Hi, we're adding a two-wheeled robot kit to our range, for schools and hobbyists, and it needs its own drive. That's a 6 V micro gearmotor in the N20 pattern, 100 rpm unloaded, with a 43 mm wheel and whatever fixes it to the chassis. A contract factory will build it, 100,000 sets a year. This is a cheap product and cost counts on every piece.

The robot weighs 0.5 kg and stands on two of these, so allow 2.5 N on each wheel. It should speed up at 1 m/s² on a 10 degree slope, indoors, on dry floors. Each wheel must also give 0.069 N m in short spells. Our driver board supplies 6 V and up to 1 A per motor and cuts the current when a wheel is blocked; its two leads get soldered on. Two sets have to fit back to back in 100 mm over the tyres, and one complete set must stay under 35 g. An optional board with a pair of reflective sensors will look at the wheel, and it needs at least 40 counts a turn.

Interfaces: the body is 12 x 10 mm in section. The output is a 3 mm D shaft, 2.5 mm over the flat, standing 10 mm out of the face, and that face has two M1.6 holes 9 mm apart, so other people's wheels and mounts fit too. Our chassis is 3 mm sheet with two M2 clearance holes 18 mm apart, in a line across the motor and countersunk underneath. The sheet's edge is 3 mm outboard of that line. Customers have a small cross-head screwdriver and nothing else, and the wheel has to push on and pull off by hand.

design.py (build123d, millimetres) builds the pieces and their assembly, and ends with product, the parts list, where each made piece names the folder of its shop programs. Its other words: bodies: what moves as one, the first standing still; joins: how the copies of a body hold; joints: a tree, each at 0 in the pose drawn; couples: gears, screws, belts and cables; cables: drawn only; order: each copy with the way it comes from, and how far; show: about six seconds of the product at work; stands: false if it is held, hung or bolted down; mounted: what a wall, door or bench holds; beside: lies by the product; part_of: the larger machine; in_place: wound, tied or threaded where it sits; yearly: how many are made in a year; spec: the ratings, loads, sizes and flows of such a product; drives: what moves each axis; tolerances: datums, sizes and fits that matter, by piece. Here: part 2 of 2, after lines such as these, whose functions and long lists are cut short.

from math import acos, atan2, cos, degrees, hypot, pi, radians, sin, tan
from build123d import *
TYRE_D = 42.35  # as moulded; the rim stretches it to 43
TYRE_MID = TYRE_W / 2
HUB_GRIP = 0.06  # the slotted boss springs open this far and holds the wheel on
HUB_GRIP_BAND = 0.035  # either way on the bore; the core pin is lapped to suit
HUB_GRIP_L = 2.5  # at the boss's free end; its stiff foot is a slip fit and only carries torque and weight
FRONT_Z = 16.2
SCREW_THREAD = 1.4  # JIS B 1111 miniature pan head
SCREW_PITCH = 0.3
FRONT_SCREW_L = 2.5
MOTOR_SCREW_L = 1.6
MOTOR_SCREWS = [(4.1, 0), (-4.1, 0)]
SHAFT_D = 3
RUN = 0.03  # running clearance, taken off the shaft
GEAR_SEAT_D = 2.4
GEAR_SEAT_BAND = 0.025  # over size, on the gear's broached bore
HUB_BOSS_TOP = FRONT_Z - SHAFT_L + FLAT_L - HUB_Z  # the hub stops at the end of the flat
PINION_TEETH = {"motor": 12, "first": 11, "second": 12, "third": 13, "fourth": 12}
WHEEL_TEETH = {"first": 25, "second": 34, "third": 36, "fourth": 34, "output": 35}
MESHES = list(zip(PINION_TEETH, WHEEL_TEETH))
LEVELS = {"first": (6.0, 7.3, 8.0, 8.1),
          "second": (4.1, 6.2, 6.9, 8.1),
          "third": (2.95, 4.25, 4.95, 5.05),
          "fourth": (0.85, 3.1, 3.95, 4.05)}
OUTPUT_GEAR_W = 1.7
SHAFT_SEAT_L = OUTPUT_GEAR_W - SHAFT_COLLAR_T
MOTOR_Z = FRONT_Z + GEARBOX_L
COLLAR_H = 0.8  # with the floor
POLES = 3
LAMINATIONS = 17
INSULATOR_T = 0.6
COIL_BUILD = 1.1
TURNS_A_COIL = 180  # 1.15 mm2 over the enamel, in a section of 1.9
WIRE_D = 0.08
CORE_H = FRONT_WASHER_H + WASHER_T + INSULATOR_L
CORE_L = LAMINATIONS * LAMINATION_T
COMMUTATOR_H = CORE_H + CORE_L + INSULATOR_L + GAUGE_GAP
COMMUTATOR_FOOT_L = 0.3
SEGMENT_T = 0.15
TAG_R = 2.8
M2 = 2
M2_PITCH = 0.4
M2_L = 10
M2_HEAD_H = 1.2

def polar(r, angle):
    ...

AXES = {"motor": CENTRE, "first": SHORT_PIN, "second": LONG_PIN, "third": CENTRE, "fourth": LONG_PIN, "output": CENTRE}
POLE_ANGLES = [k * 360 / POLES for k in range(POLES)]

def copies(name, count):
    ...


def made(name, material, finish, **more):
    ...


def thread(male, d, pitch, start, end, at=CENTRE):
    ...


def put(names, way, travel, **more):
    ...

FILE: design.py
def coil_end(pole, side):
    """A coil's end, led over its top to the commutator tag on that side."""
    angle, tag = POLE_ANGLES[pole], POLE_ANGLES[pole] + side * 180 / POLES
    top, tag_z = MOTOR_Z + CORE_H + CORE_L + INSULATOR_T + COIL_BUILD, MOTOR_Z + COMMUTATOR_H + COMMUTATOR_FOOT_L + SEGMENT_T / 2
    return {"d": WIRE_D, "finish": "copper", "through": [
        ["rotor", [*polar(TAG_R - 0.15, angle + side * 12), top - 0.1], [0, 0, 1]],
        ["rotor", [*polar(TAG_R - 0.15, tag - side * 6), tag_z], [*polar(1, tag + side * 90), 0]]]}


GEARS = {"motor": "Motor pinion-1", **{gear: f"{gear.title()} gear-1" for gear in WHEEL_TEETH}}
TURNS = {"motor": "rotor", **{gear: f"{gear} gear" for gear in LEVELS}, "output": "wheel"}
GEAR_STEEL = "alloy steel 42CrMo4"
PINION_STEEL = "case-hardening steel 16MnCr5"  # left soft
COMMUTATOR = "micro motor commutator, 3 segments clad with AgCuNi, 2.2 mm, tapered nose, for a 1 mm shaft"
LOOSE = ["Bracket-1", *copies("Mounting screw", 2), *copies("Nut", 2)]

product = {
    "name": "N20 micro metal gearmotor with wheel",
    "yearly": 100000,
    "pieces": {
        **made("Tyre", "rubber NR", "black rubber"),
        **made("Hub", "ABS", "#f4f0f2 plastic"),
        **made("Bracket", "ABS", "#f6f2e8 plastic"),
        **made("Front plate", "brass C260", "brass"),
        **made("Middle plate", "brass C260", "brass"),
        **made("Rear plate", "brass C260", "brass"),
        **made("Post", "brass C260", "brass", set=True),
        **made("Sleeve", "brass C360", "brass"),
        **made("Output bush", "brass C360", "brass"),
        **made("Output shaft", "stainless steel 420", "stainless steel"),
        **made("Long pin", "bearing steel 100Cr6", "steel"),
        **made("Short pin", "bearing steel 100Cr6", "steel"),
        **made("Motor pinion", PINION_STEEL, "steel"),
        **made("First gear", GEAR_STEEL, "steel"),
        **made("Second gear", GEAR_STEEL, "steel"),
        **made("Third gear", GEAR_STEEL, "steel"),
        **made("Fourth gear", GEAR_STEEL, "steel"),
        **made("Output gear", GEAR_STEEL, "steel"),
        **made("Can", "steel DC01", "zinc steel", set=True, threads=[thread(False, SCREW_THREAD, SCREW_PITCH, 0, COLLAR_H, at) for at in MOTOR_SCREWS]),
        **made("End cap", "PA6-GF30", "black plastic"),
        **made("Terminal", "brass C260", "silver", set=True),
        **made("Brush", "phosphor bronze", "silver", flexible=True),
        **made("Rotor shaft", "stainless steel 420", "stainless steel"),
        **made("Lamination", "electrical steel M270-35A", "steel"),
        **made("Insulator", "PA6", "#c0281e plastic"),
        "Magnet": {"bought": "isotropic bonded NdFeB arc magnet, R5.5 x R4.3 x 7, magnetised in the can as one north and one south pole", "material": "magnet", "finish": "blackened steel", "grams": 0.45},
        "Coil": {"bought": f"enamelled copper wire {WIRE_D}, {TURNS_A_COIL} turns, 13.5 ohm", "material": "copper", "finish": "copper", "grams": 0.18},
        "Commutator sleeve": {"bought": COMMUTATOR, "material": "PBT-GF30", "finish": "#d8cfae plastic", "grams": 0.02},
        "Commutator segment": {"bought": COMMUTATOR, "material": "copper", "finish": "silver"},
        "Commutator ring": {"bought": COMMUTATOR, "material": "bakelite", "finish": "#6a3420 plastic"},
        "Varistor": {"bought": "ring varistor 4.8 x 3.3 x 0.4, 3 electrodes, 12 V", "material": "ceramic", "finish": "dark grey paint", "grams": 0.02},
        "Rotor bush": {"bought": "sintered bronze bush 1 x 3 x 1.5, oil filled", "material": "sintered bronze", "finish": "bronze", "grams": 0.06},
        "Thrust washer": {"bought": "PTFE washer 0.98 x 1.4 x 0.2, push fit", "material": "PTFE", "finish": "white plastic", "grams": 0.001},
        "Shim": {"bought": "shim washer 3 x 4.5 x 0.1, stainless", "material": "stainless steel 304", "finish": "stainless steel", "grams": 0.007},
        "Front screw": {"bought": "JIS B 1111 miniature pan head screw M1.4 x 2.5, cross recess, locking patch", "material": "steel", "finish": "nickel", "grams": 0.05,
                        "threads": [thread(True, SCREW_THREAD, SCREW_PITCH, 0, -FRONT_SCREW_L)]},
        "Motor screw": {"bought": "JIS B 1111 miniature pan head screw M1.4 x 1.6, cross recess, locking patch", "material": "steel", "finish": "nickel", "grams": 0.04,
                        "threads": [thread(True, SCREW_THREAD, SCREW_PITCH, 0, -MOTOR_SCREW_L)]},
        "Mounting screw": {"bought": "ISO 7046 countersunk screw M2 x 10, cross recess", "material": "steel", "finish": "nickel", "grams": 0.24,
                           "threads": [thread(True, M2, M2_PITCH, -M2_HEAD_H, -M2_L)]},
        "Nut": {"bought": "ISO4032 M2", "finish": "nickel"},
    },
    "bodies": {
        "frame": ["Can-1"],
        "wheel": ["Output shaft-1", "Output gear-1", "Shim-1", "Hub-1", "Tyre-1"],
        **{TURNS[gear]: [GEARS[gear]] for gear in LEVELS},
        "rotor": ["Rotor shaft-1", *copies("Lamination", LAMINATIONS), *copies("Insulator", 2), *copies("Coil", POLES), "Commutator sleeve-1",
                  *copies("Commutator segment", POLES), "Commutator ring-1", "Varistor-1", *copies("Thrust washer", 2), "Motor pinion-1"],
    },
    "joins": [
        ["Tyre-1", "Hub-1", "press"],  # stretched over the rim and keyed between its lugs
        ["Hub-1", "Output shaft-1", "press"],
        ["Output gear-1", "Output shaft-1", "press"],  # up to the collar, with retaining compound that fills the play at the flat
        ["Output bush-1", "Front plate-1", "press"],
        ["Long pin-1", "Rear plate-1", "press"],
        ["Long pin-1", "Front plate-1", "press"],
        ["Short pin-1", "Rear plate-1", "press"],
        *[[name, "Rear plate-1", "stake"] for name in copies("Post", 2)],
        ["Rotor bush-1", "Can-1", "press"],
        ["Rotor bush-2", "End cap-1", "press"],
        ["Can-1", "End cap-1", "stake"],
        *[[name, "Can-1", "glue"] for name in copies("Magnet", 2)],
        *[[name, "End cap-1", "stake"] for name in copies("Terminal", 2)],
        *[[*pair, "weld"] for pair in zip(copies("Brush", 2), copies("Terminal", 2))],
        *[[name, "Rotor shaft-1", "press"] for name in [*copies("Lamination", LAMINATIONS), "Commutator sleeve-1", *copies("Thrust washer", 2), "Motor pinion-1"]],
        *[[name, core, "tie"] for name in copies("Coil", POLES) for core in [*copies("Insulator", 2), "Lamination-1"]],
        *[["Varistor-1", name, "solder"] for name in copies("Commutator segment", POLES)],
    ],
    "joints": [{"name": body, "type": "hinge", "on": "frame", "moves": body, "at": [*AXES[gear], FRONT_Z], "axis": [0, 0, 1]}
               for gear, body in reversed(TURNS.items())],
    "couples": [{"follows": TURNS[fast], "drive": TURNS[slow], "ratio": -WHEEL_TEETH[slow] / PINION_TEETH[fast],
                 "between": [GEARS[fast], GEARS[slow]]} for fast, slow in reversed(MESHES)],
    # 180 turns on 21 microweber give 3.6 mN m/A, and three coils in delta 9 ohm; through 147 : 1 at 65 %: rated at 0.24 A, peak at stall.
    # Half of a 0.5 kg robot asks 0.015 N m of it to speed up at 1 m/s2 on a slope of 10 degrees.
    "drives": [{"joint": "wheel", "by": ["Can-1", "Rotor shaft-1"], "rated": 0.069, "peak": 0.216, "speed": 600}],
    # One rail: 6 V, 0.04 A unloaded and 0.67 A stalled, from the host robot's H-bridge (1 A or more), which also has the stop switch and cuts off a stall.
    # Its two leads are soldered to the tabs and are no part of the kit. Tab, brush, segment, coils in delta, segment, brush, tab.
    # There is no brake, encoder, sensor or fan.
    "cables": [coil_end(pole, side) for pole in range(POLES) for side in (1, -1)],
    "order": [
        {"group": "rotor", "steps": [
            # The laminations drop into a nest whose three blades line up their slots, and one stroke presses the shaft through to a stop.
            {"put": ["Lamination-1"]},
            *[put(name, 1, 2) for name in copies("Lamination", LAMINATIONS)[1:]],
            put("Rotor shaft-1", 1, 12),
            put("Insulator-1", -1, 8),
            put("Insulator-2", 1, 10),
            {"group": "commutator", "steps": [
                {"put": ["Commutator sleeve-1"]},
                *[put(name, 1, 4) for name in copies("Commutator segment", POLES)],
                put("Commutator ring-1", 1, 4)]},
            put("@commutator", 1, 8),
            *[{"put": [name], "in_place": "wound"} for name in copies("Coil", POLES)],
            put("Varistor-1", 1, 8),
            put("Thrust washer-1", -1, 5),
            put("Thrust washer-2", 1, 5)]},
        {"group": "cap", "steps": [
            {"put": ["End cap-1"]},
            put("Rotor bush-2", -1, 6),
            {"group": "plus", "steps": [{"put": ["Terminal-1"]}, {"put": ["Brush-1"], "from": [-1, 0, 0], "travel": 3}]},
            {"group": "minus", "steps": [{"put": ["Terminal-2"]}, {"put": ["Brush-2"], "from": [1, 0, 0], "travel": 3}]},
            put("@plus", -1, 8),
            put("@minus", -1, 8)]},
        {"group": "back", "steps": [{"put": ["Rear plate-1"]}, put(copies("Post", 2), -1, 4), put(["Long pin-1", "Short pin-1"], 1, 10)]},
        {"group": "output", "steps": [{"put": ["Output shaft-1"]}, put("Output gear-1", 1, 8), put("Shim-1", -1, 14)]},
        {"group": "front", "steps": [{"put": ["Front plate-1"]}, put("Output bush-1", 1, 4)]},
        {"group": "wheel", "steps": [{"put": ["Hub-1"]}, put("Tyre-1", -1, 22)]},
        {"put": ["Can-1"]},
        put("Rotor bush-1", -1, 4),  # a flat anvil presses it flush with the pilot
        put(copies("Magnet", 2), 1, 14),  # not yet magnetised, on the stops and between the ribs of the beaded can
        put("@rotor", 1, 20),  # with contact grease on the commutator
        put("@cap", 1, 8),
        # The rim is staked, and one pulse in a two-pole fixture magnetises the closed motor along x: Magnet-1 north inward, Magnet-2 south inward.
        put("Motor pinion-1", -1, 4),
        put("@back", -1, 6),
        put(copies("Motor screw", 2), -1, 12),  # to 0.012 N m, half of what strips the can's thread; in use they carry only the motor's weight and its 2.4 mN m
        put("First gear-1", -1, 12),
        put("Second gear-1", -1, 12),
        put("Middle plate-1", -1, 10),
        put(copies("Sleeve", 2), -1, 8),
        put("Third gear-1", -1, 8),
        put("Fourth gear-1", -1, 8),
        put("@output", -1, 8),
        put("@front", -1, 14),
        put(copies("Front screw", 2), -1, 14),
        put("@wheel", -1, 14),
        *[put(name, 1, 15) for name in LOOSE],
    ],
    "beside": LOOSE,
    "part_of": "small wheeled robot",
    "stands": False,
    "mounted": ["Can-1", "Bracket-1"],
    "show": [{"move": {"wheel": 720}, "seconds": 3, "steady": True}, {"move": {"wheel": 0}, "seconds": 3, "steady": True}],
    "tolerances": {
        "Hub": {"features": [{"at": [(SHAFT_D - RUN - HUB_GRIP) / 2, 0, HUB_BOSS_TOP - HUB_GRIP_L / 2], "size": [-HUB_GRIP_BAND, HUB_GRIP_BAND]}]},
        "Output gear": {"features": [{"at": [0, -GEAR_SEAT_D / 2, OUTPUT_GEAR_W - SHAFT_SEAT_L / 2], "size": [0, GEAR_SEAT_BAND]}]},
    },
    "spec": {
        "grams": 28,
        "volts": 6,
        "watts": 1.4,  # taken at the rated torque
        "mates": [["Front plate-1", "M1.6"]],
        "loads": [{"joint": "wheel", "newton_metres": 0.069}, {"on": "Tyre-1", "newtons": 2.5, "way": [0, 1, 0], "at": [0, -TYRE_D / 2, TYRE_MID]}],
    },
}
